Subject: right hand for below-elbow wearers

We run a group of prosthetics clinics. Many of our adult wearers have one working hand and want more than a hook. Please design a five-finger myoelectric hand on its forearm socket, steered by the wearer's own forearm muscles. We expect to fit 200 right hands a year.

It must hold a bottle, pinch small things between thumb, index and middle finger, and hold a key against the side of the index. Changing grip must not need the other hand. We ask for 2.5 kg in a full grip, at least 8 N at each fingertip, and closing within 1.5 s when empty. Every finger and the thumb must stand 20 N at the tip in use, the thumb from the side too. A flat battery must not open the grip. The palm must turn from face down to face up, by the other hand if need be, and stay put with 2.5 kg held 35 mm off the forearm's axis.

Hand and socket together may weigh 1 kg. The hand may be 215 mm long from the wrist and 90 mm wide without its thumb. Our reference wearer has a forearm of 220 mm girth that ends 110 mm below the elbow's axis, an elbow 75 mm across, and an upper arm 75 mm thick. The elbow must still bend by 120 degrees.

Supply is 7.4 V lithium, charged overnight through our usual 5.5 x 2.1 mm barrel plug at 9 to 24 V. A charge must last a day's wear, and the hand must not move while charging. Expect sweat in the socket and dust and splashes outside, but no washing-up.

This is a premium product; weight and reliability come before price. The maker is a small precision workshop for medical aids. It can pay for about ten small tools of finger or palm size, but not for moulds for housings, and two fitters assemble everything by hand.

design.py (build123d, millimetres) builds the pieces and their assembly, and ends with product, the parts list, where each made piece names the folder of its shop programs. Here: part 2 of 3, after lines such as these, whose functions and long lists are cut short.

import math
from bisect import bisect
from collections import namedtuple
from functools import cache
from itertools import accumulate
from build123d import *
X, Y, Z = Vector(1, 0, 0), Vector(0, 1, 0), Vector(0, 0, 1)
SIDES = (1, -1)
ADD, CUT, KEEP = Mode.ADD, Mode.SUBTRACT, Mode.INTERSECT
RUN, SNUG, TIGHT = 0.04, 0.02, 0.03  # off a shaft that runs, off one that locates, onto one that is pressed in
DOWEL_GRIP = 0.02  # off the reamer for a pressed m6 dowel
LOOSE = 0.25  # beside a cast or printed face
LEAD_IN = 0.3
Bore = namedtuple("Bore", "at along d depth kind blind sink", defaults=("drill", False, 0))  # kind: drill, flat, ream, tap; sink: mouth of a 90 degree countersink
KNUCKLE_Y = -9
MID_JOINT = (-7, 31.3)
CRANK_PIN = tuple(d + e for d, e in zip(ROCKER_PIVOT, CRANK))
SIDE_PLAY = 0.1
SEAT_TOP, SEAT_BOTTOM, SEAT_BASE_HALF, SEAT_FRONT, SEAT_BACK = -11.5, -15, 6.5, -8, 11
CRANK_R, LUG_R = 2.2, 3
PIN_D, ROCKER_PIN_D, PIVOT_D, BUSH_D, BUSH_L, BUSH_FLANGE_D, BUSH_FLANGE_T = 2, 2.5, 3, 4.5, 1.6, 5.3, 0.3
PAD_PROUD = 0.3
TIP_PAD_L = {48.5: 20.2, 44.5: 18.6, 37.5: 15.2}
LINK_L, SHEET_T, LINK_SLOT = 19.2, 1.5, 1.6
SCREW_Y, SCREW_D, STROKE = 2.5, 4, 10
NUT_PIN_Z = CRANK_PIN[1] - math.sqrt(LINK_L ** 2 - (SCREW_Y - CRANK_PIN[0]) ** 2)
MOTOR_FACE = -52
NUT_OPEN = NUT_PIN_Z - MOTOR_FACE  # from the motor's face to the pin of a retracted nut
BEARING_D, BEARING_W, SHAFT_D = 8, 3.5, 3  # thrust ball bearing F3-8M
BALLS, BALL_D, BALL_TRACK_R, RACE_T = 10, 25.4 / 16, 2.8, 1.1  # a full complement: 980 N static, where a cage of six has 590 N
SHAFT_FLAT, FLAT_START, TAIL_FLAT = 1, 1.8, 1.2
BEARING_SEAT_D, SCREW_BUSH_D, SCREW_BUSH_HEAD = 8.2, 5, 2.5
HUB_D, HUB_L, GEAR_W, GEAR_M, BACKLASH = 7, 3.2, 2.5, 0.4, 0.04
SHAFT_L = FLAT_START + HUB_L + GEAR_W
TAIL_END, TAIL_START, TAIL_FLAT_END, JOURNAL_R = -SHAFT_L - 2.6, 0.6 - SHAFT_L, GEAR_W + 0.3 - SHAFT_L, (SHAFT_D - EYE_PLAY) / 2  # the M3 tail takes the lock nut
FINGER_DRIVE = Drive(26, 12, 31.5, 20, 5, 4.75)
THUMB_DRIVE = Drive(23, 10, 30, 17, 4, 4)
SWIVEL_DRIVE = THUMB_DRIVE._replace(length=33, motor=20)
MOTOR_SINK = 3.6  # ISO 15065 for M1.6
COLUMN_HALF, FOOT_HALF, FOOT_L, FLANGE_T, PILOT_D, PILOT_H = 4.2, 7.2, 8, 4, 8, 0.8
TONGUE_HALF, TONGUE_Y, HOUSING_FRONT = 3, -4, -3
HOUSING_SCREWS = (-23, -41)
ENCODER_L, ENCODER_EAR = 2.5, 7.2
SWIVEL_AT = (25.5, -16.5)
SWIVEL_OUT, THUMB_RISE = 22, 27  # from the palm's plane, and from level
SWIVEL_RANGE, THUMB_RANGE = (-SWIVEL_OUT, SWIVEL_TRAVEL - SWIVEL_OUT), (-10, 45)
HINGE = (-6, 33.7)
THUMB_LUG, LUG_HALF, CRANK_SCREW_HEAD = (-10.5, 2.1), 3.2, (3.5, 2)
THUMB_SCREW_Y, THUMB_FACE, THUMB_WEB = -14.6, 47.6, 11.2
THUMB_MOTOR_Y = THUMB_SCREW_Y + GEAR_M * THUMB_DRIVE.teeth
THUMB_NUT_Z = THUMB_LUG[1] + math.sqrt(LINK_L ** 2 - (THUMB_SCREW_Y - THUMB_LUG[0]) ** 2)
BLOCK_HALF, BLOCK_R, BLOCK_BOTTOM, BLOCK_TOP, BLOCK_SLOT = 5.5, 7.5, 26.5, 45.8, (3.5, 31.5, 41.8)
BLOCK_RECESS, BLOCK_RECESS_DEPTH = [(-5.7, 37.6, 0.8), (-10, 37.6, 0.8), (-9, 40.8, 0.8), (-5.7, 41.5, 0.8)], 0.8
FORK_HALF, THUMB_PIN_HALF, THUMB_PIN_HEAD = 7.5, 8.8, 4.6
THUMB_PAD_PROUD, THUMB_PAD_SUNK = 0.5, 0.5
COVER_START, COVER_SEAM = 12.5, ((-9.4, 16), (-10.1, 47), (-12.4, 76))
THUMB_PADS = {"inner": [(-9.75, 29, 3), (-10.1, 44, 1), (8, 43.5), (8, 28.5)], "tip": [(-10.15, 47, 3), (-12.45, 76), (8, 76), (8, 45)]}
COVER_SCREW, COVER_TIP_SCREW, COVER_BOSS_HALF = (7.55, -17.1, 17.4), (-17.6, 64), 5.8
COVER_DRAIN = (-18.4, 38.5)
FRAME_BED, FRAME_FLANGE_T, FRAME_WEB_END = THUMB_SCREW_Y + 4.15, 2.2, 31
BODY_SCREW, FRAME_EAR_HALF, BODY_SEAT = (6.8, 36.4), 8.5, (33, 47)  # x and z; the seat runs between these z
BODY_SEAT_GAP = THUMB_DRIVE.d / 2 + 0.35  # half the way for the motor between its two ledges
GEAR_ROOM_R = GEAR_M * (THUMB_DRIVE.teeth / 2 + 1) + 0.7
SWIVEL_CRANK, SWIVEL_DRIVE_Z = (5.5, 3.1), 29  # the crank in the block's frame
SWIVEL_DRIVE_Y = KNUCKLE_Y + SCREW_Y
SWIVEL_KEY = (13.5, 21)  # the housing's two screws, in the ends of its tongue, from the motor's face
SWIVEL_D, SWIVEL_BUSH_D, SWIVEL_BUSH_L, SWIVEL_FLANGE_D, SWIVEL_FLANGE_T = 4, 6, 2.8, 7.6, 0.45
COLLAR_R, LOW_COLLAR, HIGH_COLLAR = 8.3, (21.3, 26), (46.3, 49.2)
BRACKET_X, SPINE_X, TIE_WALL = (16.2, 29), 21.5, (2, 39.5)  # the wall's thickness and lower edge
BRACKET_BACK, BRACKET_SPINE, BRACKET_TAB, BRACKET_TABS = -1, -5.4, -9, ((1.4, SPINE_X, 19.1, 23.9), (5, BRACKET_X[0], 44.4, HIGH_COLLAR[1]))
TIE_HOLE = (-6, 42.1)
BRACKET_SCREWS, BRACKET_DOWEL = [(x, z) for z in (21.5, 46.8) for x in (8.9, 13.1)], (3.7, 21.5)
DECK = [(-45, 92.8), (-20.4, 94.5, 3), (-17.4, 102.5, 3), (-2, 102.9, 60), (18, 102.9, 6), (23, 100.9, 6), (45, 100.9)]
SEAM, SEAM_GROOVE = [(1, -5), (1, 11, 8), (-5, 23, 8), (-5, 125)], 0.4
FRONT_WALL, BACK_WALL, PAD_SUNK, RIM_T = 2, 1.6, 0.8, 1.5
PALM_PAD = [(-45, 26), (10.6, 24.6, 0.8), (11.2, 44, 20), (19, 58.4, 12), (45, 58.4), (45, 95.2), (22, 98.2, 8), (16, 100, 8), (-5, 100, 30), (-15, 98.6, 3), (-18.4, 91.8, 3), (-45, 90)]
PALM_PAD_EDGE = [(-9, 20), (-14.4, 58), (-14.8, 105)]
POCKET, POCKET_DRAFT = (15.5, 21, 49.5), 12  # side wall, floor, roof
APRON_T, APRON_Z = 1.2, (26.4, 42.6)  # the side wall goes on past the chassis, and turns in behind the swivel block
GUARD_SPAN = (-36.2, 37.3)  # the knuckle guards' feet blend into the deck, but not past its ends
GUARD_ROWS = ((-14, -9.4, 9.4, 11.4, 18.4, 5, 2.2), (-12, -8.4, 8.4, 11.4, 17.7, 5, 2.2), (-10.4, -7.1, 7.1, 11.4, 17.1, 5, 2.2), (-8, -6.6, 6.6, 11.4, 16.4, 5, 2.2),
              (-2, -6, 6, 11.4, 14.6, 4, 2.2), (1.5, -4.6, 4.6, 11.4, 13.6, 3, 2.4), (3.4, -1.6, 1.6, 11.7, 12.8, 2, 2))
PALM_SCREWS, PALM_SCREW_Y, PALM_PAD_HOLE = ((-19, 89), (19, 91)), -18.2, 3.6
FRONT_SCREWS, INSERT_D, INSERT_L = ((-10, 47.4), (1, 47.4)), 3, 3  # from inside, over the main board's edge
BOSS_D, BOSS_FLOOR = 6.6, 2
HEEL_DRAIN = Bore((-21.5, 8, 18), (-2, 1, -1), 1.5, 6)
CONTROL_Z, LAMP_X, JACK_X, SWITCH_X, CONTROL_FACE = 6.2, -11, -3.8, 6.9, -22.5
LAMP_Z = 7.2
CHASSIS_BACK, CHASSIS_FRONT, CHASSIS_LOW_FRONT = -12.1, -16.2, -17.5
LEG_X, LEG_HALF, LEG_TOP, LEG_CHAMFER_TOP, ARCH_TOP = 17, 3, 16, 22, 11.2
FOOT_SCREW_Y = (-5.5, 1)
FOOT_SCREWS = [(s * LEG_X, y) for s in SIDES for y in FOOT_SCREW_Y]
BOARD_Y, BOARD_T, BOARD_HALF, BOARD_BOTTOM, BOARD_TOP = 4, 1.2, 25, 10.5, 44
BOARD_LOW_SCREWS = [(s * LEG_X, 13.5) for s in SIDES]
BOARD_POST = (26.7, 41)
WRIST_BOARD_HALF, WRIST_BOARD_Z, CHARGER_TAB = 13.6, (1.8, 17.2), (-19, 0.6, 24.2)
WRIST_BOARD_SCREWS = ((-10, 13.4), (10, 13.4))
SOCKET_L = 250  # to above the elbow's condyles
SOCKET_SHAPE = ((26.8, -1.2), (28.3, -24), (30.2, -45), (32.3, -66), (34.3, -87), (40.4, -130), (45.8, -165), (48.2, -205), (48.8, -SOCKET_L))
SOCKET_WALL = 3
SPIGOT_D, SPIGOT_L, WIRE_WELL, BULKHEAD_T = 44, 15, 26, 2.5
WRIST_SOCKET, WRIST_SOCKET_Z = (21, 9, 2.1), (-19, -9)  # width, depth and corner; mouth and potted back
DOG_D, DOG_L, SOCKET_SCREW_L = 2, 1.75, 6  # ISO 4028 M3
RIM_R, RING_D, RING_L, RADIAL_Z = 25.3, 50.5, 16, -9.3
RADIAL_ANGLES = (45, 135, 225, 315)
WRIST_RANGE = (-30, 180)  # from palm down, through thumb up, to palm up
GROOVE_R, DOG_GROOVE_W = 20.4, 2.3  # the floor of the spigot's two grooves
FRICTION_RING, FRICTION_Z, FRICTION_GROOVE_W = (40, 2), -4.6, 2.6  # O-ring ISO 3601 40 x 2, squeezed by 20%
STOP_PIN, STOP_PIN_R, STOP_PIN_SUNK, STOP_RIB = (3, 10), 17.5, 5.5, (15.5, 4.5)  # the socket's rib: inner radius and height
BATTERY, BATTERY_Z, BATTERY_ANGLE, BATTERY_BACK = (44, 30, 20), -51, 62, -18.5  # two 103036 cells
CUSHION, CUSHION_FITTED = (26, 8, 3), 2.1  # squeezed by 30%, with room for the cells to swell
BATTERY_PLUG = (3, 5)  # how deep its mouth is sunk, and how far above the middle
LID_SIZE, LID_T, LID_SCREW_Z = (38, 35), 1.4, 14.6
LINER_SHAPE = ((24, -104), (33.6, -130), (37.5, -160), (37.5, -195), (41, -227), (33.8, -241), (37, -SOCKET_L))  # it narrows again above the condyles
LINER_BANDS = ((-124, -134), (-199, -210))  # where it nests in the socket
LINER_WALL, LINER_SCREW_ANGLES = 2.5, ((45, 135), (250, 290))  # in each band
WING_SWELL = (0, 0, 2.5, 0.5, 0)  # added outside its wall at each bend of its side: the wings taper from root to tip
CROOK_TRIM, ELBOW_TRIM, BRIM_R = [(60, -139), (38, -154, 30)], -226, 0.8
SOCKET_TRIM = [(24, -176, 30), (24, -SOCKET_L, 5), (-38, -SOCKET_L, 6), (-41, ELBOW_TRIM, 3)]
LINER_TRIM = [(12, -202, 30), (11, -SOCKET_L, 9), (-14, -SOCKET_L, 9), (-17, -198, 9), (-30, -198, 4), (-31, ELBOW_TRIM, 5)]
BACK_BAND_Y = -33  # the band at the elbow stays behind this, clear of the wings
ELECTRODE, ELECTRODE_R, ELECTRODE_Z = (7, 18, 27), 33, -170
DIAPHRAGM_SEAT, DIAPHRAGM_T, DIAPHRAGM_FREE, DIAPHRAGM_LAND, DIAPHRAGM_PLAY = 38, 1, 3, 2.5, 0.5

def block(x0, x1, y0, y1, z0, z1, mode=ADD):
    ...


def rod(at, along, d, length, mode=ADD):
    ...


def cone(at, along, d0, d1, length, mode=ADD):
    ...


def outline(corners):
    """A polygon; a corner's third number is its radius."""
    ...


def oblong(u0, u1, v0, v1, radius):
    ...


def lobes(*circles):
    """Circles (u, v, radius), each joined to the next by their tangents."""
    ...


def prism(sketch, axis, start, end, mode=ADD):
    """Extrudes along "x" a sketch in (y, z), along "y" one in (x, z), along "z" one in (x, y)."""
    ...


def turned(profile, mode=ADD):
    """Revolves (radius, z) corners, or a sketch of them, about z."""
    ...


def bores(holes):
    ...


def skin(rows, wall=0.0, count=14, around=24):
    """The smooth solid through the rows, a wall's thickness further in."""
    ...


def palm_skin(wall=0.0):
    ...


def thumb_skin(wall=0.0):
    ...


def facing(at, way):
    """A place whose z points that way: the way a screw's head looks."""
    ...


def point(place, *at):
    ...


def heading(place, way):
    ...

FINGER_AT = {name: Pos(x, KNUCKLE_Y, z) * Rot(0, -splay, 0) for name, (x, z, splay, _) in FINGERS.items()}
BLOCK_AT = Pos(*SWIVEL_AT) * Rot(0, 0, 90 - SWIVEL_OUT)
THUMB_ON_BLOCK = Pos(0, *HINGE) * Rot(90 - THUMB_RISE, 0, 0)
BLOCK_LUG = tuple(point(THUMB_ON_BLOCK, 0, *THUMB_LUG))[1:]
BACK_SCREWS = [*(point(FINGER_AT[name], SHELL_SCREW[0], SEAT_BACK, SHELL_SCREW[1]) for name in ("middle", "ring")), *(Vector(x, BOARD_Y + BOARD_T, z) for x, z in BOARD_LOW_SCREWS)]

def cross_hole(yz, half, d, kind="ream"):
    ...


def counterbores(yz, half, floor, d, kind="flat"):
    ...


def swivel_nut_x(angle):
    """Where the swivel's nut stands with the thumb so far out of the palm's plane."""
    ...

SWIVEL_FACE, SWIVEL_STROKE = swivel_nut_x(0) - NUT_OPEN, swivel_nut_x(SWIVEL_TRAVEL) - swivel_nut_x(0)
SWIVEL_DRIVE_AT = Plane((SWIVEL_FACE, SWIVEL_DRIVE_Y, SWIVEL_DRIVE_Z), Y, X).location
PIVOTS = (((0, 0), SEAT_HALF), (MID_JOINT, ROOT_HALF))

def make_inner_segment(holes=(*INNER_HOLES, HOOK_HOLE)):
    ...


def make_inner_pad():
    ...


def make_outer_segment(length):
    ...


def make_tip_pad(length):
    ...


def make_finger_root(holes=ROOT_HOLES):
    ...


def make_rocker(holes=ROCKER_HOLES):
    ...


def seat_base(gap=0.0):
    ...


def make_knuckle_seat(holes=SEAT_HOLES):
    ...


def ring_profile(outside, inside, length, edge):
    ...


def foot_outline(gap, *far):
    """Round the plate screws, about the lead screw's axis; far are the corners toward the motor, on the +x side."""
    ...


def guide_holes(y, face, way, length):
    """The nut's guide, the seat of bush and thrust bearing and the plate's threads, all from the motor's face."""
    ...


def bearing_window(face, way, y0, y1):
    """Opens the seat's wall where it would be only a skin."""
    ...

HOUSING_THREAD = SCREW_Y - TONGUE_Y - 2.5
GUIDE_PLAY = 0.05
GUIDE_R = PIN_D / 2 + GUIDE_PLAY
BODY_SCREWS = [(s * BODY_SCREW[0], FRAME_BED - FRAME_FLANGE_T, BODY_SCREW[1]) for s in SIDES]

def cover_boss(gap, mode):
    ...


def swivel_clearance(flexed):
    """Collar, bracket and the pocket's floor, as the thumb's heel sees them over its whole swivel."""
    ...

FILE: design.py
@cache
def thumb_solid():
    """The whole thumb, with its ears and the room for frame and drive."""
    y, gap, column = THUMB_SCREW_Y, FORK_HALF + LOOSE, COLUMN_HALF + LOOSE
    ear, under, (near, far) = FRAME_EAR_HALF + LOOSE, FRAME_BED - FRAME_FLANGE_T - LOOSE, BODY_SEAT
    with BuildPart() as room:
        prism(outline([(-3.3, y - 4.55, 3), (3.3, y - 4.55, 3), (7.8, y + 2.3, 2.2), (6.65, THUMB_MOTOR_Y + 3.65, 3.6), (-6.65, THUMB_MOTOR_Y + 3.65, 3.6), (-7.8, y + 2.3, 2.2)]), "z", COVER_START, THUMB_FACE + 4.8)
        for s in SIDES:
            block(s * BODY_SEAT_GAP, s * ear, FRAME_BED, 0, near, far, CUT)
        block(-gap, gap, under, FRAME_BED + 1.2, COVER_START, far)
        block(-ear, ear, under - 0.8, FRAME_BED + 0.8, near - LOOSE, far + LOOSE)
    with BuildPart() as thumb:
        add(thumb_skin())
        prism(outline([(-26, -4), (-11.4, -4.4), (-10.2, -7.1, 1.5), (-4.6, -4.4, 4), (5.6, -4.2, 4.6), (4.4, 7, 5), (0.4, 9.6, 1.5), (2.4, 17), (9, 17), (9, 80), (-26, 80)]), "x", -14, 14, KEEP)
        prism(outline([(-20, -14), (-20, -1.6), (-14.4, -1.6), (-14.4, 9.6), (-16.2, 13), (-16.2, 14.4), (-13, 15), (-12, 25), (FRAME_BED, FRAME_WEB_END + 1.5), (-2.6, 16.4), (-0.3, 11), (9, 11), (9, -14)]), "x", -gap, gap, CUT)
        add(room.part, mode=CUT)
        rod((0, THUMB_MOTOR_Y, THUMB_FACE), -Z, THUMB_DRIVE.d + 0.6, THUMB_DRIVE.length + 8, CUT)
        prism(lobes((0, y, GEAR_ROOM_R), (0, THUMB_MOTOR_Y, GEAR_ROOM_R)), "z", THUMB_FACE, THUMB_FACE + SHAFT_L + 0.6, CUT)
        prism(oblong(-5.3, 5.3, y, THUMB_MOTOR_Y + 4.6, 3.5), "z", THUMB_FACE, THUMB_FACE + SHAFT_L + 2.2, CUT)
        prism(lobes((0, y, 3.7), (0, y + 4.5, 3.7)), "z", THUMB_FACE, THUMB_FACE + 0.6 - TAIL_END, CUT)
        prism(Pos(0, y) * foot_outline(LOOSE + 0.1, (FOOT_HALF + LOOSE + 0.1, COLUMN_HALF + LOOSE)), "z", THUMB_FACE - FOOT_L - LOOSE, THUMB_FACE + 3.5, CUT)
        cover_boss(LOOSE, CUT)
        prism(outline([(-14, 7), (-16.4, 7), (y - column, 9.4), (y - column, THUMB_FACE + 0.4), (-14, THUMB_FACE + 0.4)]), "x", -column, column, CUT)
        prism(outline([(-14, -2), (-17.9, 7), (-18.7, 9), (-19.4, 12.5), (-14, 12.5)]), "x", -3.4, 3.4, CUT)
        prism(outline([(-20, -1), (-6.8, -1, 4), (-2, -7), (-2, -14), (-20, -14)]), "x", 2, 14, CUT)
        add(swivel_clearance(THUMB_RANGE[0]), mode=CUT)
    return thumb.part


def cover_side(gap, mode):
    """All that lies on the cover's side of the seam."""
    (y0, z0), (y1, z1), (y2, z2) = COVER_SEAM
    prism(outline([(-26, COVER_START - 3 + gap), (y0 - gap, z0 - 1 + gap, 4), (y1 - gap, z1), (y2 - gap, z2), (-26, z2)]), "x", -14, 14, mode)


def thumb_pad_layer(which, outer):
    with BuildPart() as layer:
        prism(outline(THUMB_PADS[which]), "x", -14, 14)
        if outer:
            add(outer, mode=KEEP)
        add(thumb_skin(THUMB_PAD_SUNK), mode=CUT)
    return layer.part


def make_thumb_pad(which):
    return thumb_pad_layer(which, thumb_skin(-THUMB_PAD_PROUD))


COVER_SCREWS = [*(((s * COVER_SCREW[0], *COVER_SCREW[1:]), X * s) for s in SIDES), ((0, *COVER_TIP_SCREW), -Y)]


def make_thumb_body():
    """Two ledges bear the grip onto the frame and are screwed to it; their lips take side loads to its foot."""
    with BuildPart() as body:
        add(thumb_solid())
        cover_side(0, CUT)
        for s in SIDES:
            block(s * BODY_SEAT_GAP, s * FRAME_EAR_HALF, FRAME_BED, FRAME_BED + 1.5, *BODY_SEAT)
            block(s * (FOOT_HALF + GUIDE_PLAY), s * FRAME_EAR_HALF, FRAME_BED - FRAME_FLANGE_T, FRAME_BED, THUMB_FACE - FOOT_L + 2 * LOOSE, BODY_SEAT[1])
        bores([Bore(at, Y, 1.3, 7) for at in BODY_SCREWS])
        end = THUMB_FACE + SHAFT_L + 2
        prism(outline([(THUMB_MOTOR_Y, end), (THUMB_SCREW_Y, end), (THUMB_SCREW_Y, end + 5)]), "x", -4.8, 4.8, CUT)  # the gear's way in
        for which in THUMB_PADS:
            add(thumb_pad_layer(which, None), mode=CUT)
        rod((-12, 0, 0), X, PIVOT_D + 0.1, 24, CUT)
        for s in SIDES:
            rod((s * THUMB_PIN_HALF, 0, 0), X * s, THUMB_PIN_HEAD + 0.5, 3, CUT)
        rod((0, *COVER_TIP_SCREW), Y, 1.1, 11, CUT)
        rod((0, *THUMB_LUG), X, CRANK_SCREW_HEAD[0] + 2 * LOOSE, 12, CUT)  # the crank screw's way in
    return body.part


def make_thumb_cover():
    with BuildPart() as cover:
        add(thumb_solid())
        cover_side(0.1, KEEP)
        prism(outline([(-22, 56.4), (-20.1, 57.4), (-16.6, 69.4), (-22, 72)]), "x", -9, 9, CUT)  # the nail
        rod((0, *COVER_DRAIN), -X, 1, 12, CUT)
        for at, way in COVER_SCREWS:
            rod(at, way, 3.4 if way.X else 2.8, 4, CUT)
            rod(at, -way, 1.8 if way.X else 1.6, 8, CUT)
    return cover.part


THUMB_PIN = [(0, -THUMB_PIN_HALF), (1.3, -THUMB_PIN_HALF), ((PIVOT_D - RUN) / 2, 0.2 - THUMB_PIN_HALF), ((PIVOT_D - RUN) / 2, THUMB_PIN_HALF), (THUMB_PIN_HEAD / 2, THUMB_PIN_HALF),
             (THUMB_PIN_HEAD / 2, THUMB_PIN_HALF + 0.5), (THUMB_PIN_HEAD / 2 - 0.2, THUMB_PIN_HALF + 0.7), (0, THUMB_PIN_HALF + 0.7)]
THUMB_PIN_HOLE = Bore((0, 0, -THUMB_PIN_HALF), Z, 2, 5.3, "tap", True)


def make_thumb_pin():
    with BuildPart() as pin:
        turned(THUMB_PIN)
        bores([THUMB_PIN_HOLE])
    return pin.part


# ---- Swivel
BLOCK_BACK = SWIVEL_CRANK[1] + CRANK_R
GUIDE_SEAT = (4.4, -2.6, 3.6)  # half width, shoulder, end of the wire guide
CRANK_FORK, CRANK_FORK_FALL = 2.5, 0.33  # the floor of the swivel link's slot: behind the axis, and its slope toward the crank
BLOCK_HOLES = [cross_hole(HINGE, BLOCK_HALF, BUSH_D), *counterbores(HINGE, BLOCK_R, BLOCK_HALF - BUSH_FLANGE_T, BUSH_FLANGE_D + 0.2),
               *(Bore((s * LUG_HALF, *BLOCK_LUG), X * -s, d, LUG_HALF - LINK_SLOT / 2, kind) for s, d, kind in ((1, PIN_D, "ream"), (-1, 1.6, "tap"))),
               Bore((0, 0, BLOCK_BOTTOM), Z, PIVOT_D, BLOCK_TOP - BLOCK_BOTTOM, "ream"), Bore((*SWIVEL_CRANK, BLOCK_BOTTOM), Z, PIN_D - DOWEL_GRIP, BLOCK_SLOT[1] + 1.5 - BLOCK_BOTTOM, "ream", True)]


def make_swivel_block(holes=BLOCK_HOLES):
    half, floor, roof = BLOCK_SLOT
    with BuildPart() as swivel:
        rod((0, 0, BLOCK_BOTTOM), Z, 2 * BLOCK_R, BLOCK_TOP - 1 - BLOCK_BOTTOM)
        block(-9, BLOCK_HALF, -1.6, BLOCK_BACK, BLOCK_BOTTOM, BLOCK_TOP, KEEP)
        prism(outline([(0, BLOCK_BOTTOM), (-8, BLOCK_BOTTOM, 2), (-14.6, 40.6, 4.5), (-5.5, BLOCK_TOP - 1, 6), (0, BLOCK_TOP - 1)]), "x", -BLOCK_HALF, BLOCK_HALF)
        rod((0, 0, BLOCK_TOP - 1), Z, 8, 1)
        prism(lobes((-8.6, 30, 2.6), (*BLOCK_LUG, CRANK_R)), "x", -LUG_HALF, LUG_HALF)
        prism(lobes((2.5, BLOCK_BACK - 3, 3), (*SWIVEL_CRANK, CRANK_R)), "z", BLOCK_BOTTOM, floor)
        prism(outline([*((x, CRANK_FORK - CRANK_FORK_FALL * x) for x in (-9, 9)), (9, 9), (-9, 9)]), "z", SWIVEL_DRIVE_Z - LINK_SLOT / 2, SWIVEL_DRIVE_Z + LINK_SLOT / 2, CUT)
        for s in SIDES:
            prism(outline(BLOCK_RECESS), "x", s * (BLOCK_HALF - BLOCK_RECESS_DEPTH), s * BLOCK_R, CUT)
        block(-LINK_SLOT / 2, LINK_SLOT / 2, -20, BLOCK_LUG[0] + 2.5, 20, floor, CUT)
        prism(oblong(-half, half, floor, roof, 2.1), "y", -20, 9, CUT)
        prism(oblong(-GUIDE_SEAT[0], GUIDE_SEAT[0], floor, roof, 2.1), "y", GUIDE_SEAT[1], 9, CUT)
        block(-9, 9, 3.2, 9, floor + 1, roof, CUT)
        block(-half, half, -20, -6.5, floor + 3, BLOCK_TOP, CUT)
        bores(holes)
    return swivel.part


def make_wire_guide():
    (half, start, end), (_, floor, roof) = GUIDE_SEAT, BLOCK_SLOT
    with BuildPart() as guide:
        for inset, mode in ((0.1, ADD), (0.9, CUT)):
            prism(oblong(inset - half, half - inset, floor + inset, roof - inset, 2.1 - inset), "y", start, end, mode)
        fillet([e for f in guide.faces().filter_by(Axis.Y) for e in f.inner_wires()[0].edges()], 0.4)
    return guide.part


BRACKET_HOLES = [Bore((*SWIVEL_AT, HIGH_COLLAR[1]), -Z, SWIVEL_BUSH_D, HIGH_COLLAR[1] - LOW_COLLAR[0], "ream"),
                 Bore((BRACKET_X[0], *TIE_HOLE), X, 2.8, TIE_WALL[0]),
                 Bore((BOARD_POST[0], BRACKET_BACK, BOARD_POST[1]), -Y, 2, BRACKET_BACK - BRACKET_SPINE, "tap"),
                 Bore((BRACKET_DOWEL[0], BRACKET_TAB, BRACKET_DOWEL[1]), -Y, PIN_D + SNUG, BRACKET_TAB - CHASSIS_BACK, "ream"),
                 *(Bore((x, BRACKET_TAB, z), -Y, 2.2, BRACKET_TAB - CHASSIS_BACK) for x, z in BRACKET_SCREWS)]


def make_swivel_bracket(holes=BRACKET_HOLES):
    (x, y), (near, far) = SWIVEL_AT, BRACKET_X
    with BuildPart() as bracket:
        for z0, z1 in (LOW_COLLAR, HIGH_COLLAR):
            rod((x, y, z0), Z, 2 * COLLAR_R, z1 - z0)
            block(near, far, y + 2.3, BRACKET_BACK, z0, z1)
        block(SPINE_X, far, BRACKET_SPINE, BRACKET_BACK, LOW_COLLAR[1], HIGH_COLLAR[0])
        for x0, x1, z0, z1 in BRACKET_TABS:
            block(x0, x1, CHASSIS_BACK, BRACKET_TAB, z0, z1)
        block(near, near + TIE_WALL[0], CHASSIS_BACK, BRACKET_BACK, TIE_WALL[1], HIGH_COLLAR[0])
        bores(holes)
    return bracket.part


SWIVEL_PIN = [(0, BLOCK_SLOT[2]), (PIVOT_D / 2 - 0.2, BLOCK_SLOT[2]), ((PIVOT_D + TIGHT) / 2, BLOCK_SLOT[2] + 0.5), ((PIVOT_D + TIGHT) / 2, BLOCK_TOP), ((SWIVEL_D - RUN) / 2, BLOCK_TOP),
              ((SWIVEL_D - RUN) / 2, HIGH_COLLAR[1] - LEAD_IN), ((SWIVEL_D - RUN) / 2 - LEAD_IN, HIGH_COLLAR[1]), (0, HIGH_COLLAR[1])]
SWIVEL_HOUSING_L = BRACKET_X[0] - 0.2 - SWIVEL_FACE
SWIVEL_HOUSING_HOLES = [*guide_holes(0, 0, Z, SWIVEL_HOUSING_L), *(Bore((TONGUE_Y - SCREW_Y, 0, z), X, 2, HOUSING_THREAD, "tap") for z in SWIVEL_KEY)]


def make_swivel_housing(holes=SWIVEL_HOUSING_HOLES):
    """Origin on the screw's axis at the motor's face. The ends of the nut pin's slots are the swivel's stops."""
    front = HOUSING_FRONT - SCREW_Y
    with BuildPart() as housing:
        prism(outline([(-FOOT_HALF, 0), (FOOT_HALF, 0), (FOOT_HALF, FOOT_L, 0.5), (COLUMN_HALF, FOOT_L, 2.2), (COLUMN_HALF, SWIVEL_HOUSING_L), (front, SWIVEL_HOUSING_L), (front, FOOT_L), (-FOOT_HALF, FOOT_L)]),
              "y", -COLUMN_HALF, COLUMN_HALF - 0.05)
        prism(lobes(*((0, z, TONGUE_HALF) for z in SWIVEL_KEY)), "x", TONGUE_Y - SCREW_Y, front)
        prism(lobes((0, NUT_OPEN, GUIDE_R), (0, NUT_OPEN + SWIVEL_STROKE, GUIDE_R)), "y", -8, 8, CUT)
        prism(lobes((0, NUT_OPEN + 0.6, 1.1), (0, SWIVEL_HOUSING_L, 1.1)), "x", -8, 0, CUT)
        bearing_window(0, 1, -8, 8)
        bores(holes)
    return housing.part


# ---- Palm
SWIVEL_SCREWS_AT = [Vector(SWIVEL_FACE + z, CHASSIS_FRONT, SWIVEL_DRIVE_Z) for z in SWIVEL_KEY]
HOUSING_SCREWS_AT = [point(place, 0, CHASSIS_FRONT - KNUCKLE_Y, z) for place in FINGER_AT.values() for z in HOUSING_SCREWS] + SWIVEL_SCREWS_AT
CHASSIS_HOLES = [*(Bore(at, Y, 2.2, KNUCKLE_Y + TONGUE_Y - CHASSIS_FRONT, sink=4.5) for at in HOUSING_SCREWS_AT),
                 *(Bore((x, CHASSIS_FRONT, z), Y, 1.6, CHASSIS_BACK - CHASSIS_FRONT, "tap") for x, z in PALM_SCREWS),
                 *(Bore((x, CHASSIS_LOW_FRONT, z), Y, 2, CHASSIS_BACK - CHASSIS_LOW_FRONT, "tap") for x, z in (*BRACKET_SCREWS, *WRIST_BOARD_SCREWS)),
                 *(Bore((x, CHASSIS_LOW_FRONT, z), Y, 2.4, CHASSIS_BACK - CHASSIS_LOW_FRONT) for x, z in FRONT_SCREWS),
                 Bore((BRACKET_DOWEL[0], CHASSIS_BACK, BRACKET_DOWEL[1]), -Y, PIN_D - DOWEL_GRIP, CHASSIS_BACK - CHASSIS_LOW_FRONT, "ream"),
                 *(Bore((x, BOARD_Y, z), -Y, 2, 5.6, "tap", True) for x, z in BOARD_LOW_SCREWS),
                 *(Bore((x, y, RIM_T), Z, 3, 6, "tap", True) for x, y in FOOT_SCREWS)]

def make_chassis(holes=CHASSIS_HOLES):
    leg, apron, (low, high) = LEG_X + LEG_HALF, POCKET[0] - APRON_T - LOOSE, APRON_Z
    with BuildPart() as chassis:
        prism(outline([(-leg, RIM_T), (LEG_HALF - LEG_X, RIM_T), (LEG_HALF - LEG_X, ARCH_TOP, 2.6), (LEG_X - LEG_HALF, ARCH_TOP, 2.6), (LEG_X - LEG_HALF, RIM_T), (leg, RIM_T), (leg, LEG_TOP), (15.4, LEG_TOP, 2.6),
                       (15.4, low - 2.4), (apron, low - 0.6, 2.6), (apron, high + 0.6, 2.6), (15.4, high + 2.4), (15.4, 54, 4),
                       (34.2, 58, 3), (34.2, 92, 1), (24, 92, 3), (20, 93.8, 3), (-15, 93.8, 1), (-20.7, 91, 1), (-20.7, 85, 2.6), (-31.6, 85, 1), (-29.6, 50, 10), (-24, 30, 6), (-leg, 24, 6)]), "y", CHASSIS_LOW_FRONT, CHASSIS_BACK)
        prism(outline([(-40, LEG_CHAMFER_TOP), (-leg + 3, LEG_CHAMFER_TOP, 6.5), (-leg + 3, 51, 4), (40, 51), (40, 100), (-40, 100)]), "y", CHASSIS_LOW_FRONT, CHASSIS_FRONT, CUT)
        for s in SIDES:
            block(s * LEG_X - LEG_HALF, s * LEG_X + LEG_HALF, CHASSIS_BACK, BOARD_Y, RIM_T, LEG_TOP)
            prism(outline([(s * 15.6, -18), (s * 22, -18), (s * 22, -11.6)]), "z", RIM_T, LEG_CHAMFER_TOP, CUT)
        prism(oblong(-8, 8, RIM_T, WRIST_BOARD_Z[1] + 1, 2.6), "y", CHASSIS_BACK, CHASSIS_BACK - 2, CUT)
        prism(oblong(-40, CHARGER_TAB[1], WRIST_BOARD_Z[1], CHARGER_TAB[2] + 0.5, 2.6), "y", CHASSIS_BACK, CHASSIS_BACK - 0.5, CUT)
        prism(oblong(-40, SWIVEL_FACE + FOOT_L + 1.2, SWIVEL_DRIVE_Z - 6, SWIVEL_DRIVE_Z + 14, 2.6), "y", CHASSIS_BACK, SWIVEL_DRIVE_Y - FOOT_HALF - 0.3, CUT)
        prism(lobes(*((at.X, at.Z, TONGUE_HALF + 0.03) for at in SWIVEL_SCREWS_AT)), "y", CHASSIS_BACK, KNUCKLE_Y + TONGUE_Y, CUT)
        prism(lobes(*((at.X, at.Z, 3.6) for at in SWIVEL_SCREWS_AT)), "y", CHASSIS_LOW_FRONT, CHASSIS_FRONT, CUT)
        for place in FINGER_AT.values():
            with Locations(place):
                block(-TONGUE_HALF - 0.03, TONGUE_HALF + 0.03, TONGUE_Y, 0, MOTOR_FACE - SHAFT_L - 1, SEAT_BOTTOM, CUT)
                rod((0, TONGUE_Y, MOTOR_FACE - SHAFT_L - 1), Y, 2 * (TONGUE_HALF + 0.03), -TONGUE_Y, CUT)
        bores(holes)
    return chassis.part


def under_deck(drop):
    return outline([(x + 0.8 * drop * (x < -10), z - drop, *r) for x, z, *r in DECK] + [(45, RIM_T - drop), (-45, RIM_T - drop)])


def palm_half(side):
    """The solid palm in front of the seam (-1) or behind it (1), with the deck's edge rounded."""
    with BuildPart() as palm:
        add(palm_skin())
        prism(under_deck(0), "y", -40, 40, KEEP)
        rim = Wire([e for e in palm.edges().filter_by(GeomType.BSPLINE) if min((e @ 0).Z, (e @ 1).Z) > 85])
        spots = [rim @ (k / 120) for k in range(120)]
        far = min(range(120), key=lambda k: side * spots[k].Y)
        coves = []
        for k in range(far - 120, far):
            at, along = spots[k], (spots[k + 1] - spots[(k - 1) % 120]).normalized()
            if side * (at.Y - SEAM[-1][0]) > -5:
                inward = Z.cross(along).normalized() * -math.copysign(1, Z.cross(along).dot(at))
                down = inward.cross(along) * -math.copysign(1, inward.cross(along).Z)
                a, b, c = at + inward * 2 - down * 0.5, at + down * 2 - inward * 0.5, at - inward * 1.4 - down
                coves.append(Wire([Edge.make_bezier(a, at + (inward + down) * 0.35, b), Edge.make_line(b, c), Edge.make_line(c, a)]))
        prism(outline([*SEAM, (side * 40, 125), (side * 40, -5)]), "x", -50, 50, KEEP)
        add(Solid.make_loft(coves), mode=CUT)
    return palm.part


def palm_room(wall):
    with BuildPart() as room:
        add(palm_skin(wall))
        prism(under_deck(BACK_WALL), "y", -40, 40, KEEP)
    return room.part


def seat_windows():
    for place in FINGER_AT.values():
        add(place * Solid.extrude(Pos(0, 0, SEAT_BOTTOM - FLANGE_T - 0.3) * seat_base(0.3).face(), Z * 9), mode=CUT)


def palm_pad_layer(outer):
    with BuildPart() as layer:
        prism(outline(PALM_PAD), "y", -35, 0)
        prism(outline([*PALM_PAD_EDGE, (-34, 105), (-34, 20)]), "x", -44, 44, KEEP)
        if outer:
            add(outer, mode=KEEP)
        add(palm_skin(PAD_SUNK), mode=CUT)
    return layer.part


def make_palm_pad():
    with BuildPart() as pad:
        add(palm_pad_layer(palm_skin(-PAD_PROUD)))
        for x, z in PALM_SCREWS:
            rod((x, -30, z), Y, PALM_PAD_HOLE, 16, CUT)
    return pad.part


def make_front_shell():
    wall, floor, roof = POCKET
    seam_y = SEAM[-1][0]
    with BuildPart() as room:
        add(palm_room(FRONT_WALL))
        block(wall - 2.4, wall + 1, -35, CHASSIS_LOW_FRONT - 0.3, floor - 1, roof + 1, CUT)
        block(SPINE_X + 1, 50, -35, 5, floor - 1.4, floor + 1, CUT)
        for screws, y in ((PALM_SCREWS, CHASSIS_FRONT), (FRONT_SCREWS, CHASSIS_LOW_FRONT)):
            for x, z in screws:
                rod((x, y, z), -Y, BOSS_D, 12, CUT)
    with BuildPart() as lip:
        block(-45, -20, seam_y - 3, seam_y + 1.6, 30, 80)
        block(20, 45, seam_y - 3, seam_y + 1.6, 70, 88)
        add(palm_skin(BACK_WALL + LOOSE), mode=KEEP)
        add(palm_skin(BACK_WALL + 1.3), mode=CUT)
    with BuildPart() as groove:  # marks the seam
        prism(outline([*((y - SEAM_GROOVE, *rest) for y, *rest in SEAM), (3, 125), (3, -5)]), "x", -50, 50)
        add(palm_skin(PAD_SUNK), mode=CUT)
    with BuildPart() as shell:
        add(palm_half(-1))
        add(room.part, mode=CUT)
        add(lip.part)
        add(palm_pad_layer(None), mode=CUT)
        prism(oblong(wall, 50, floor, roof, 2), "y", -35, 5, CUT)
        extrude(Plane.XZ.offset(-SWIVEL_AT[1]).location * outline([(wall, floor, 2), (SWIVEL_AT[0], floor), (SWIVEL_AT[0], roof), (wall, roof, 2)]), amount=15, dir=(-Y).rotate(Axis.Z, -POCKET_DRAFT), mode=CUT)
        back = CHASSIS_BACK - LOOSE
        block(wall - APRON_T, wall, CHASSIS_LOW_FRONT - 0.3, back, *APRON_Z)
        prism(outline([(wall, back), (wall, back - 1.8), (wall + 2.2, back - 1), (wall + 2.2, back)]), "z", APRON_Z[0], HIGH_COLLAR[0] - LOOSE)
        add(groove.part, mode=CUT)
        seat_windows()
        index = point(FINGER_AT["index"], 0, SCREW_Y, MOTOR_FACE)  # the wall is thinned round the index finger's drive
        prism(Pos(index.X, index.Y) * foot_outline(0.4, (FOOT_HALF + 0.4, COLUMN_HALF)), "z", index.Z - 3.4, index.Z + FOOT_L + LOOSE, CUT)
        rod(index, -Z, FINGER_DRIVE.d + 0.2, SHAFT_L + 0.5, CUT)
        bores([*(Bore((x, PALM_SCREW_Y, z), way, d, 4) for x, z in PALM_SCREWS for way, d in ((Y, 2), (-Y, 3.5))),
               *(Bore((x, CHASSIS_LOW_FRONT, z), -Y, INSERT_D, INSERT_L + 0.3) for x, z in FRONT_SCREWS),
               Bore((LAMP_X, -26, LAMP_Z), Y, 3.5, 8), Bore((JACK_X, -26, CONTROL_Z), Y, 6.6, 8)])
        block(SWITCH_X - 3.7, SWITCH_X + 3.7, -26, -18, CONTROL_Z - 3, CONTROL_Z + 2, CUT)
    return shell.part


def make_back_shell():
    with BuildPart() as room:
        add(palm_room(BACK_WALL))
        for at in BACK_SCREWS:
            rod(at, Y, BOSS_D, 30, CUT)
    with BuildPart() as shell:
        add(palm_half(1))
        for place in FINGER_AT.values():
            left, right = (x - place.position.X for x in GUARD_SPAN)
            add(place * skin(tuple((z, max(x0, left), min(x1, right), *rest) for z, x0, x1, *rest in GUARD_ROWS), count=18))
        add(room.part, mode=CUT)
        seat_windows()
        for at in BACK_SCREWS:
            rod(at, Y, 2.5, BOSS_FLOOR, CUT)
            rod(at + Y * BOSS_FLOOR, Y, 4.3, 30, CUT)
        bores([HEEL_DRAIN])
    return shell.part


MAIN_BOARD = [(-20.5, BOARD_BOTTOM), (20.5, BOARD_BOTTOM), (BOARD_HALF + 2.5, 26), (BOARD_HALF + 2.5, BOARD_TOP - 4), (BOARD_HALF - 5, BOARD_TOP), (-BOARD_POST[0] - 3, BOARD_TOP),
              (-BOARD_POST[0] - 3, BOARD_POST[1] - 3), (-BOARD_HALF - 1, BOARD_POST[1] - 3), (-BOARD_HALF, BOARD_POST[1] - 4), (-BOARD_HALF, 17.5)]
MAIN_BOARD_HOLES = [(-x, z) for x, z in (*BOARD_LOW_SCREWS, BOARD_POST)]
WRIST_BOARD = [(-WRIST_BOARD_HALF, WRIST_BOARD_Z[0]), (WRIST_BOARD_HALF, WRIST_BOARD_Z[0]), (WRIST_BOARD_HALF, WRIST_BOARD_Z[1]), (CHARGER_TAB[1] + 1, WRIST_BOARD_Z[1]), (CHARGER_TAB[1], WRIST_BOARD_Z[1] + 1),
               CHARGER_TAB[1:], CHARGER_TAB[::2], (CHARGER_TAB[0], WRIST_BOARD_Z[1]), (-WRIST_BOARD_HALF - 1, WRIST_BOARD_Z[1]), (-WRIST_BOARD_HALF, WRIST_BOARD_Z[1] - 1)]


def make_board(corners, holes):
    with BuildPart() as board:
        prism(outline(corners), "z", 0, BOARD_T)
        bores([Bore((u, v, 0), Z, 2.2, BOARD_T) for u, v in holes])
    return board.part


# ---- Wrist and socket
SPIGOT_R = SPIGOT_D / 2 - 0.06  # half of this play is left after hard anodising
WRIST_FLOOR, HEAD_POCKET_W = -11.5, 6.4  # one pocket takes both screw heads of a leg
WRIST_OUTSIDE = [(SPIGOT_R - 0.6, -SPIGOT_L), (SPIGOT_R, 0.6 - SPIGOT_L), (SPIGOT_R, 0), (RIM_R, 0), (RIM_R, RIM_T)]
SPIGOT_GROOVES = ((RADIAL_Z, DOG_GROOVE_W), (FRICTION_Z, FRICTION_GROOVE_W))
DOG_TIP = GROOVE_R + SIDE_PLAY


def radial(angle, r, z):
    return Rot(0, 0, angle) * facing((r, 0, z), X)


WRIST_HOLES = [Bore((x, y, -SPIGOT_L), Z, 3.4, SPIGOT_L + RIM_T) for x, y in FOOT_SCREWS]
STOP_PIN_HOLE = Bore((0, -STOP_PIN_R, -SPIGOT_L), Z, STOP_PIN[0] - DOWEL_GRIP, STOP_PIN_SUNK + 1.5, "ream", True)


def wrist_socket_outline(gap):
    wide, deep, corner = WRIST_SOCKET
    return oblong(-wide / 2 - gap, wide / 2 + gap, -deep / 2 - gap, deep / 2 + gap, corner + gap)


def wrist_blank(bore=0):
    with BuildPart() as blank:
        turned([(bore / 2, -SPIGOT_L), *WRIST_OUTSIDE, (bore / 2, RIM_T)])
        for z, width in SPIGOT_GROOVES:
            turned([(GROOVE_R, z - width / 2), (RIM_R, z - width / 2), (RIM_R, z + width / 2), (GROOVE_R, z + width / 2)], CUT)
    return blank.part


def make_wrist_plate(holes=(*WRIST_HOLES, STOP_PIN_HOLE)):
    """Its spigot turns in the socket's ring: the radial screws' dog points run in one groove, and the friction ring lies in the other."""
    with BuildPart() as plate:
        add(wrist_blank())
        rod((0, 0, BULKHEAD_T - SPIGOT_L), Z, WIRE_WELL, SPIGOT_L, CUT)
        prism(wrist_socket_outline(0.1), "z", -SPIGOT_L, 0, CUT)
        block(-RIM_R, RIM_R, -30, CONTROL_FACE, 0, RIM_T, CUT)
        for s in SIDES:
            prism(lobes(*((s * LEG_X, y, HEAD_POCKET_W / 2) for y in FOOT_SCREW_Y)), "z", -SPIGOT_L, WRIST_FLOOR, CUT)
        bores(holes)
    return plate.part


RING_PROFILE = [(r, z - RING_L) for r, z in ring_profile(RING_D - 2 * LOOSE, SPIGOT_D, RING_L, 0.5)]
RING_GROOVES, RING_GROOVE = (-4, -13.5), (2, 0.8)  # keys for the bond: places, width and depth
RING_HOLES = [Bore(point(radial(a, RING_D / 2, RADIAL_Z)), -X.rotate(Axis.Z, a), 3, 4.4, "tap") for a in RADIAL_ANGLES]


def make_socket_ring():
    width, depth = RING_GROOVE
    with BuildPart() as ring:
        turned(RING_PROFILE)
        cone((0, 0, 0), -Z, SPIGOT_D + 1.2, SPIGOT_D - 0.2, 0.7, CUT)
        for z in RING_GROOVES:
            turned([(RING_D / 2 - depth, z - width / 2), (RING_D, z - width / 2), (RING_D, z + width / 2), (RING_D / 2 - depth, z + width / 2)], CUT)
        bores(RING_HOLES)
    return ring.part


def socket_curve(wall=0.0):
    return Edge.make_spline([Vector(r - wall, z) for r, z in SOCKET_SHAPE])


def socket_radius(z):
    return socket_curve().find_intersection_points(Axis((0, z, 0), X))[0].X


def socket_form(wall=0.0, mode=ADD):
    curve = socket_curve(wall)
    top, bottom = curve @ 0, curve @ 1
    crown = Vector(top.X + top.Y, 0)
    corners = [bottom, Vector(0, bottom.Y), Vector(0, 0), crown]
    turned(Face(Wire([curve.trim(0, 0.4), curve.trim(0.4, 1), *map(Edge.make_line, corners, corners[1:]), Edge.make_tangent_arc(crown, X, top)])), mode)


def trimmed(shell, line):
    """Cut to a trim line, with both edges of the brim rounded."""
    side = outline([(60, 5), *CROOK_TRIM, *line, (-60, ELBOW_TRIM), (-60, 5)])
    with BuildPart() as cut:
        add(shell)
        prism(side, "x", -60, 60, KEEP)
        fillet([e for e in cut.edges() if all(side.wire().distance_to(((e @ t).Y, (e @ t).Z)) < 0.01 for t in (0, 0.5, 1)) and e.geom_type != GeomType.LINE], BRIM_R)
    return cut.part


LID_SCREWS = [(socket_radius(z) + LID_T - 0.2, z) for z in (BATTERY_Z + s * LID_SCREW_Z for s in SIDES)]
LINER_SCREWS = [radial(a, socket_radius(sum(band) / 2) - 0.2, sum(band) / 2) for band, angles in zip(LINER_BANDS, LINER_SCREW_ANGLES) for a in angles]
BATTERY_TURN = Rot(0, 0, BATTERY_ANGLE - 90)


def make_socket():
    _, wide, high = (size / 2 + CUSHION_FITTED for size in BATTERY)
    back = BATTERY_BACK - CUSHION_FITTED
    with BuildPart() as room:
        socket_form(SOCKET_WALL)
        block(-40, 40, -40, 40, -RING_L - 2, 1, CUT)
        rod((0, 0, 0), -Z, RING_D, RING_L)
        rod((0, 0, 0), -Z, SPIGOT_D + 1, RING_L + 3)
        with Locations(BATTERY_TURN):
            block(-wide - 1.4, wide + 1.4, back - 1.4, 40, BATTERY_Z - high - 1.4, BATTERY_Z + high + 1.4, CUT)
            block(-3, 3, 21.5, 40, BATTERY_Z - LID_SCREW_Z - 3, BATTERY_Z + LID_SCREW_Z + 3, CUT)
        rib = outline([(STOP_RIB[0], -RING_L), (40, -RING_L), (40, -RING_L - STOP_RIB[1]), (STOP_RIB[0], -RING_L - STOP_RIB[1])])  # its ends stop the wrist's pin
        pin, (least, most) = math.degrees(math.asin(STOP_PIN[0] / 2 / STOP_PIN_R)), WRIST_RANGE
        revolve(Rot(0, 0, most + pin - 90) * Plane.XZ.location * rib, Axis.Z, 360 - (most - least) - 2 * pin, mode=CUT)
    with BuildPart() as tube:
        socket_form()
        add(room.part, mode=CUT)
    with BuildPart() as socket:
        add(trimmed(tube.part, SOCKET_TRIM))
        with Locations(BATTERY_TURN):
            block(-wide, wide, back, 40, BATTERY_Z - high, BATTERY_Z + high, CUT)
            block(-9, 9, back - 2, 18, BATTERY_Z, BATTERY_Z + high + 2, CUT)
        for r, z in LID_SCREWS:
            rod(point(radial(BATTERY_ANGLE, r, z)), -X.rotate(Axis.Z, BATTERY_ANGLE), 1.7, 12, CUT)
        for a in RADIAL_ANGLES:
            bores([Bore(point(radial(a, socket_radius(RADIAL_Z) + 0.2, RADIAL_Z)), -X.rotate(Axis.Z, a), 3.2, 4, sink=5)])
        for place in LINER_SCREWS:
            bores([Bore(place.position, heading(place, Z) * s, d, 4, sink=sink) for s, d, sink in ((1, 4, 0), (-1, 2.5, 3.8))])
    return socket.part


def make_battery_lid():
    (wide, high), (long, _, _) = LID_SIZE, BATTERY
    with BuildPart() as lid:
        socket_form(-LID_T)
        socket_form(-0.03, CUT)
        prism(oblong(-wide / 2, wide / 2, BATTERY_Z - high / 2, BATTERY_Z + high / 2, 6), "y", 10, 45, KEEP)
        for s in SIDES:
            block(s * 4.8, s * 6.5, BATTERY_BACK + long + CUSHION_FITTED, socket_radius(BATTERY_Z) + 0.2, BATTERY_Z - 4, BATTERY_Z + 4)  # ribs that keep the pack in
        bores([Bore((0, r, z), way, d, 3, sink=sink) for r, z in LID_SCREWS for way, d, sink in ((Y, 4, 0), (-Y, 2.5, 3.8))])
    return lid.part


def make_battery_cushion():
    with BuildPart() as cushion:
        Box(*CUSHION, align=(Align.CENTER, Align.CENTER, Align.MIN))
    return cushion.part


def liner_form(wall, mode, swells=(0,) * len(WING_SWELL)):
    (r, crown), *rest, (edge, _) = LINER_SHAPE
    corners = [(r + swell - wall, z, radius) for (r, z), swell, radius in zip(rest, swells, (60, 60, 40, 14 - wall, 4 + wall))]
    turned([(0, crown - wall), (r - 0.75 * wall, crown - wall, 22 - wall), *corners, (edge - wall, -SOCKET_L), (0, -SOCKET_L)], mode)


def electrode_outline(gap):
    _, wide, high = (size / 2 + gap for size in ELECTRODE)
    return oblong(-wide, wide, -high, high, 3 + gap)


def make_liner():
    """Its two wings, cut free by slots, spring over the elbow's condyles, 75 mm across, with 41 N each, and close to 64 mm above them: they carry the arm with its load and keep it from turning."""
    at = Pos(0, ELECTRODE_Z)
    with BuildPart() as cup:  # drawn round, for a forearm of 220 mm girth; each is printed to its wearer's scan, and the socket to suit
        liner_form(0, ADD, WING_SWELL)
        liner_form(LINER_WALL, CUT)
    with BuildPart() as liner:
        for top, bottom in LINER_BANDS:
            turned([(0, top), *((socket_radius(z) - SOCKET_WALL - 0.1, z) for z in (top, bottom)), (0, bottom)])
        block(-50, 50, -4, 4, *LINER_BANDS[0], CUT)  # ways for the electrodes' leads
        block(-50, 50, BACK_BAND_Y, 50, *LINER_BANDS[1], CUT)
        prism(at * electrode_outline(DIAPHRAGM_FREE + DIAPHRAGM_LAND), "x", -DIAPHRAGM_SEAT, DIAPHRAGM_SEAT)
        liner_form(LINER_WALL / 2, CUT)
        add(trimmed(cup.part, LINER_TRIM))
        prism(at * electrode_outline(DIAPHRAGM_FREE), "x", -45, 45, CUT)
        for s in SIDES:
            prism(at * electrode_outline(DIAPHRAGM_FREE + DIAPHRAGM_LAND + DIAPHRAGM_PLAY), "x", s * DIAPHRAGM_SEAT, s * 45, CUT)
        for place in LINER_SCREWS:
            rod(place.position, heading(place, -Z), 1.7, 8.5, CUT)
    return liner.part


def make_diaphragm():
    """Seals an electrode's window against sweat, and springs the electrode against the skin."""
    with BuildPart() as diaphragm:
        prism(electrode_outline(DIAPHRAGM_FREE + DIAPHRAGM_LAND), "z", 0, DIAPHRAGM_T)
        prism(electrode_outline(0), "z", 0, DIAPHRAGM_T, CUT)
    return diaphragm.part


# ---- Bought pieces
def make_gearmotor(drive):
    with BuildPart() as motor:
        rod((0, 0, 0), Z, drive.d, drive.length)
        for z in (drive.length - ENCODER_L - drive.motor, drive.length - ENCODER_L):
            turned([(drive.d / 2 - 0.2, z - 0.15), (drive.d, z - 0.15), (drive.d, z + 0.15), (drive.d / 2 - 0.2, z + 0.15)], CUT)
        rod((0, 0, 0), -Z, drive.pilot - SNUG, 1)
        if drive is FINGER_DRIVE:
            block(0, ENCODER_EAR + 1.2, -2.8, 2.8, drive.length - ENCODER_L + 0.5, drive.length)
        bores([Bore((0, 0, -1), Z, SHAFT_D + RUN, 7), *(Bore((s * drive.bolt_r, 0, 0), Z, 1.6, 3.4) for s in SIDES)])
    return motor.part


def make_motor_shaft():
    with BuildPart() as shaft:
        rod((0, 0, 5.95), -Z, SHAFT_D - SNUG, SHAFT_L + 5.95)
        block(SHAFT_FLAT, 3, -3, 3, -SHAFT_L, -FLAT_START, CUT)
    return shaft.part


def make_seat_washer():
    """A thrust bearing's fixed race, with its balls."""
    with BuildPart() as washer:
        turned(ring_profile(BEARING_D, SHAFT_D + 0.2, RACE_T, 0.1))
        with Locations((0, 0, BEARING_W / 2)), PolarLocations(BALL_TRACK_R, BALLS):
            Sphere(BALL_D / 2)
    return washer.part


def make_shaft_washer():
    with BuildPart() as washer:
        turned([(r, z + BEARING_W - RACE_T) for r, z in ring_profile(BEARING_D, SHAFT_D, RACE_T, 0.1)])
        with Locations((0, 0, BEARING_W / 2)):
            Torus(BALL_TRACK_R, BALL_D / 2, mode=CUT)
    return washer.part


HEADS = {"cap": {1.6: (3, 1.6), 2: (3.8, 2), 3: (5.5, 3)}, "pan": {1.4: (2.5, 0.8), 1.6: (3, 0.6), 2: (4, 0.8)}, "sunk": {1.6: (MOTOR_SINK, 1), 2: (4.48, 1.24), 2.2: (3.8, 0.8)}}
KEYS = {1.6: 1.5, 2: 1.5, 2.2: 1.5, 3: 2.5}


def make_screw(kind, d, length):
    head, high = HEADS.get(kind, {}).get(d, (d, 0))
    shank = [(0, -length), (0.38 * d, -length), (d / 2, 0.12 * d - length)]
    top = high if kind in ("cap", "pan") else 0
    with BuildPart() as screw:
        turned(shank + {"cap": [(d / 2, 0), (head / 2, 0), (head / 2, high, 0.15), (0, high)], "pan": [(d / 2, 0), (head / 2, 0), (head / 2, high, 0.55 * high), (0, high)],
                        "sunk": [(d / 2, -high), (head / 2, 0), (0, 0)], "set": [(d / 2, 0), (0, 0)]}[kind])
        if kind == "pan":
            for axis in "xy":
                prism(outline([(-0.3 * head, high + 0.01), (-0.1 * head, 0.3 * high), (0.1 * head, 0.3 * high), (0.3 * head, high + 0.01)]), axis, -0.06 * head, 0.06 * head, CUT)
        else:
            with BuildSketch(Plane.XY.offset(top)):
                RegularPolygon(KEYS[d] / 2 * {"cap": 1, "sunk": 0.8, "set": 0.6}[kind], 6, major_radius=False)
            extrude(amount=-0.42 * d, mode=CUT)
    return screw.part


def make_socket_screw():
    with BuildPart() as screw:
        add(make_screw("set", 3, SOCKET_SCREW_L - DOG_L))
        rod((0, 0, -SOCKET_SCREW_L), Z, DOG_D, DOG_L)
    return screw.part


CRANK_SHOULDER = LUG_HALF + LINK_SLOT / 2


def make_crank_screw():
    with BuildPart() as screw:
        rod((0, 0, 0), Z, *CRANK_SCREW_HEAD)
        rod((0, 0, 0), -Z, PIN_D - 0.01, CRANK_SHOULDER)
        rod((0, 0, 0), -Z, 1.6, 2 * LUG_HALF)
        chamfer(screw.edges().sort_by(Axis.Z)[0], 0.2)
        with BuildSketch(Plane.XY.offset(CRANK_SCREW_HEAD[1])):
            RegularPolygon(KEYS[1.6] / 2, 6, major_radius=False)
        extrude(amount=-1, mode=CUT)
    return screw.part


STANDOFF_L, STANDOFF_THREAD = BOARD_Y - BRACKET_BACK, 3.6


def make_standoff():
    with BuildPart() as standoff:
        with BuildSketch():
            RegularPolygon(2, 6, major_radius=False)
        extrude(amount=STANDOFF_L)
        rod((0, 0, 0), -Z, 2, STANDOFF_THREAD)
        rod((0, 0, STANDOFF_L), -Z, 2, STANDOFF_THREAD, CUT)
    return standoff.part


def make_wrist_socket():
    """For a Micro-Fit 3.0 plug of 2 x 6 ways."""
    mouth, back = WRIST_SOCKET_Z
    with BuildPart() as socket:
        prism(wrist_socket_outline(0), "z", mouth, back)
        prism(wrist_socket_outline(2), "z", -SPIGOT_L - 1.5, -SPIGOT_L)
        block(-9.55, 9.55, -3.55, 3.55, mouth, mouth + 6.2, CUT)
        prism(outline([(WRIST_SOCKET[1] / 2, mouth), (WRIST_SOCKET[1] / 2 + 1, mouth + 1.4), (WRIST_SOCKET[1] / 2, mouth + 1.4)]), "x", -0.7, 0.7)  # the latch's catch
    return socket.part


def make_friction_ring():
    bore, cord = FRICTION_RING
    with BuildPart() as ring:
        Torus((bore + cord) / 2, cord / 2)
    return ring.part


def make_dowel(d, length):
    with BuildPart() as dowel:
        rod((0, 0, 0), Z, d, length)
        chamfer(dowel.edges().filter_by(GeomType.CIRCLE), 0.1 * d)
    return dowel.part


def make_lock_nut():
    with BuildPart() as nut:
        with BuildSketch():
            RegularPolygon(5.5 / 2, 6, major_radius=False)
            Circle(SHAFT_D / 2, mode=CUT)
        extrude(amount=2.4)
    return nut.part


SWITCH_TRAVEL = 3
CONTROL_DEPTH = CHASSIS_BACK - CONTROL_FACE


def make_jack():
    """For a 5.5 x 2.1 barrel plug."""
    with BuildPart() as jack:
        block(-4.3, 4.3, -4.2, 4.2, 0, CONTROL_DEPTH - FRONT_WALL - 0.3)
        rod((0, 0, 0), Z, 6.1, CONTROL_DEPTH - 0.4)
        rod((0, 0, 1), Z, 5.6, CONTROL_DEPTH, CUT)
        turned([(0, 1), (1, 1), (1, 8.6, 0.9), (0, 8.6)])
    return jack.part


def make_switch():
    with BuildPart() as switch:
        block(-5.8, 5.8, -3.3, 3.3, 0, CONTROL_DEPTH - FRONT_WALL - 1)
        block(-0.2 - SWITCH_TRAVEL, 3.2, -2.05, 2.05, 2, CONTROL_DEPTH, CUT)
        block(-0.2 - SWITCH_TRAVEL, 3.2, -2.75, 2.75, 2, 5.1, CUT)
    return switch.part


def make_switch_slider():
    with BuildPart() as slider:
        block(-0.2, 3.2, -2.7, 2.7, 2.05, 5.05)
        block(-0.2, 3.2, -2, 2, 5, CONTROL_DEPTH - 0.2)
    return slider.part


def make_lamp():
    with BuildPart() as lamp:
        turned([(0, 0), (2, 0), (2, 5), (1.5, 5), (1.5, CONTROL_DEPTH - 0.8, 1.4), (0, CONTROL_DEPTH - 0.8)])
    return lamp.part


def make_battery():
    long, wide, high = BATTERY
    with BuildPart() as pack:
        prism(oblong(-wide / 2, wide / 2, -high / 2, high / 2, 2), "y", BATTERY_BACK, BATTERY_BACK + long)
        sunk, z = BATTERY_PLUG
        block(-7.5, 7.5, BATTERY_BACK, BATTERY_BACK + sunk, z - 3.5, high / 2, CUT)
        block(-6.1, 6.1, BATTERY_BACK, BATTERY_BACK + sunk + 4.6, z - 2.7, z + 2.7, CUT)  # JST PA socket, 5 pins
    return pack.part


def make_electrode():
    rim = DIAPHRAGM_SEAT - ELECTRODE_R
    with BuildPart() as electrode:
        prism(electrode_outline(0), "x", 0, ELECTRODE[0])
        prism(electrode_outline(1), "x", rim - 1, rim)
        for z in (-9, 0, 9):
            prism(oblong(-6, 6, z - 2, z + 2, 1), "x", -0.6, 0)
    return electrode.part


if __name__ == "__main__":
    hand = Pos(0, 0, SOCKET_L)
    fingers = [hand * place for place in FINGER_AT.values()]
    index_tip, middle_tip, ring_tip, little_tip = tips = [f * Pos(0, *MID_JOINT) for f in fingers]
    swivel = hand * BLOCK_AT
    thumb = swivel * THUMB_ON_BLOCK
    kinds = [FINGER_DRIVE] * len(fingers) + [THUMB_DRIVE, SWIVEL_DRIVE]
    drives = [f * Pos(0, SCREW_Y, MOTOR_FACE) for f in fingers] + [thumb * Pos(0, THUMB_SCREW_Y, THUMB_FACE) * Rot(0, 180, 0), hand * SWIVEL_DRIVE_AT]
    swivel_back = swivel_nut_x(SWIVEL_OUT) - swivel_nut_x(0)

    nuts = [f * Pos(0, SCREW_Y, NUT_PIN_Z) for f in fingers] + [thumb * Pos(0, THUMB_SCREW_Y, THUMB_NUT_Z) * Rot(0, 180, 0), drives[5] * Pos(0, 0, NUT_OPEN + swivel_back) * Rot(0, 0, 90)]
    cranks = [f * Pos(0, *CRANK_PIN) for f in fingers] + [thumb * Pos(0, *THUMB_LUG), swivel * Plane((*SWIVEL_CRANK, SWIVEL_DRIVE_Z), Z, X).location]
    links = [Plane(point(n, -SHEET_T / 2, 0, 0), (c.position - n.position).cross(heading(n, X)), heading(n, X)).location for n, c in zip(nuts, cranks)]
    motors = [d * Pos(0, GEAR_M * k.teeth, 0) for d, k in zip(drives, kinds)]
    cases = [m * Rot(0, 0, 180 * (m.position.X > 0)) for m in motors[:4]]  # the encoders' leads face the middle of the palm
    shafts = [m * Rot(0, 0, 180 / k.teeth) for m, k in zip(motors, kinds)]
    bearings = [d * place for d in drives for place in (Pos(0, 0, SCREW_BUSH_HEAD), facing((0, 0, -SHEET_T), -Z))]
    controls = hand * Plane((0, CHASSIS_BACK, 0), X, -Y).location
    switch = controls * Pos(SWITCH_X, CONTROL_Z - 0.5)
    battery = hand * BATTERY_TURN * Pos(0, 0, BATTERY_Z)
    cushions = [battery * Plane(at, along, out).location for at, along, out in (
        *(((s * BATTERY[1] / 2, 0, 0), Y, X * s) for s in SIDES), *(((0, 0, s * BATTERY[2] / 2), X, Z * s) for s in SIDES),
        ((0, BATTERY_BACK, -5), X, -Y), ((0, BATTERY_BACK + BATTERY[0], 0), X, Y))]
    electrodes = [hand * Rot(0, 0, a) * Pos(ELECTRODE_R, 0, ELECTRODE_Z) for a in (0, 180)]
    hub_screw = facing((HUB_D / 2, 0, -FLAT_START - HUB_L / 2), X)
    pivots = [(f, at, half, s) for f in fingers for at, half in PIVOTS for s in SIDES]

    inner_segment, inner_pad, finger_root, rocker, knuckle_seat = make_inner_segment(), make_inner_pad(), make_finger_root(), make_rocker(), make_knuckle_seat()
    outer_segment, tip_pad = ({length: make(length) for length in TIP_PAD_L} for make in (make_outer_segment, make_tip_pad))
    long, medium, short = TIP_PAD_L
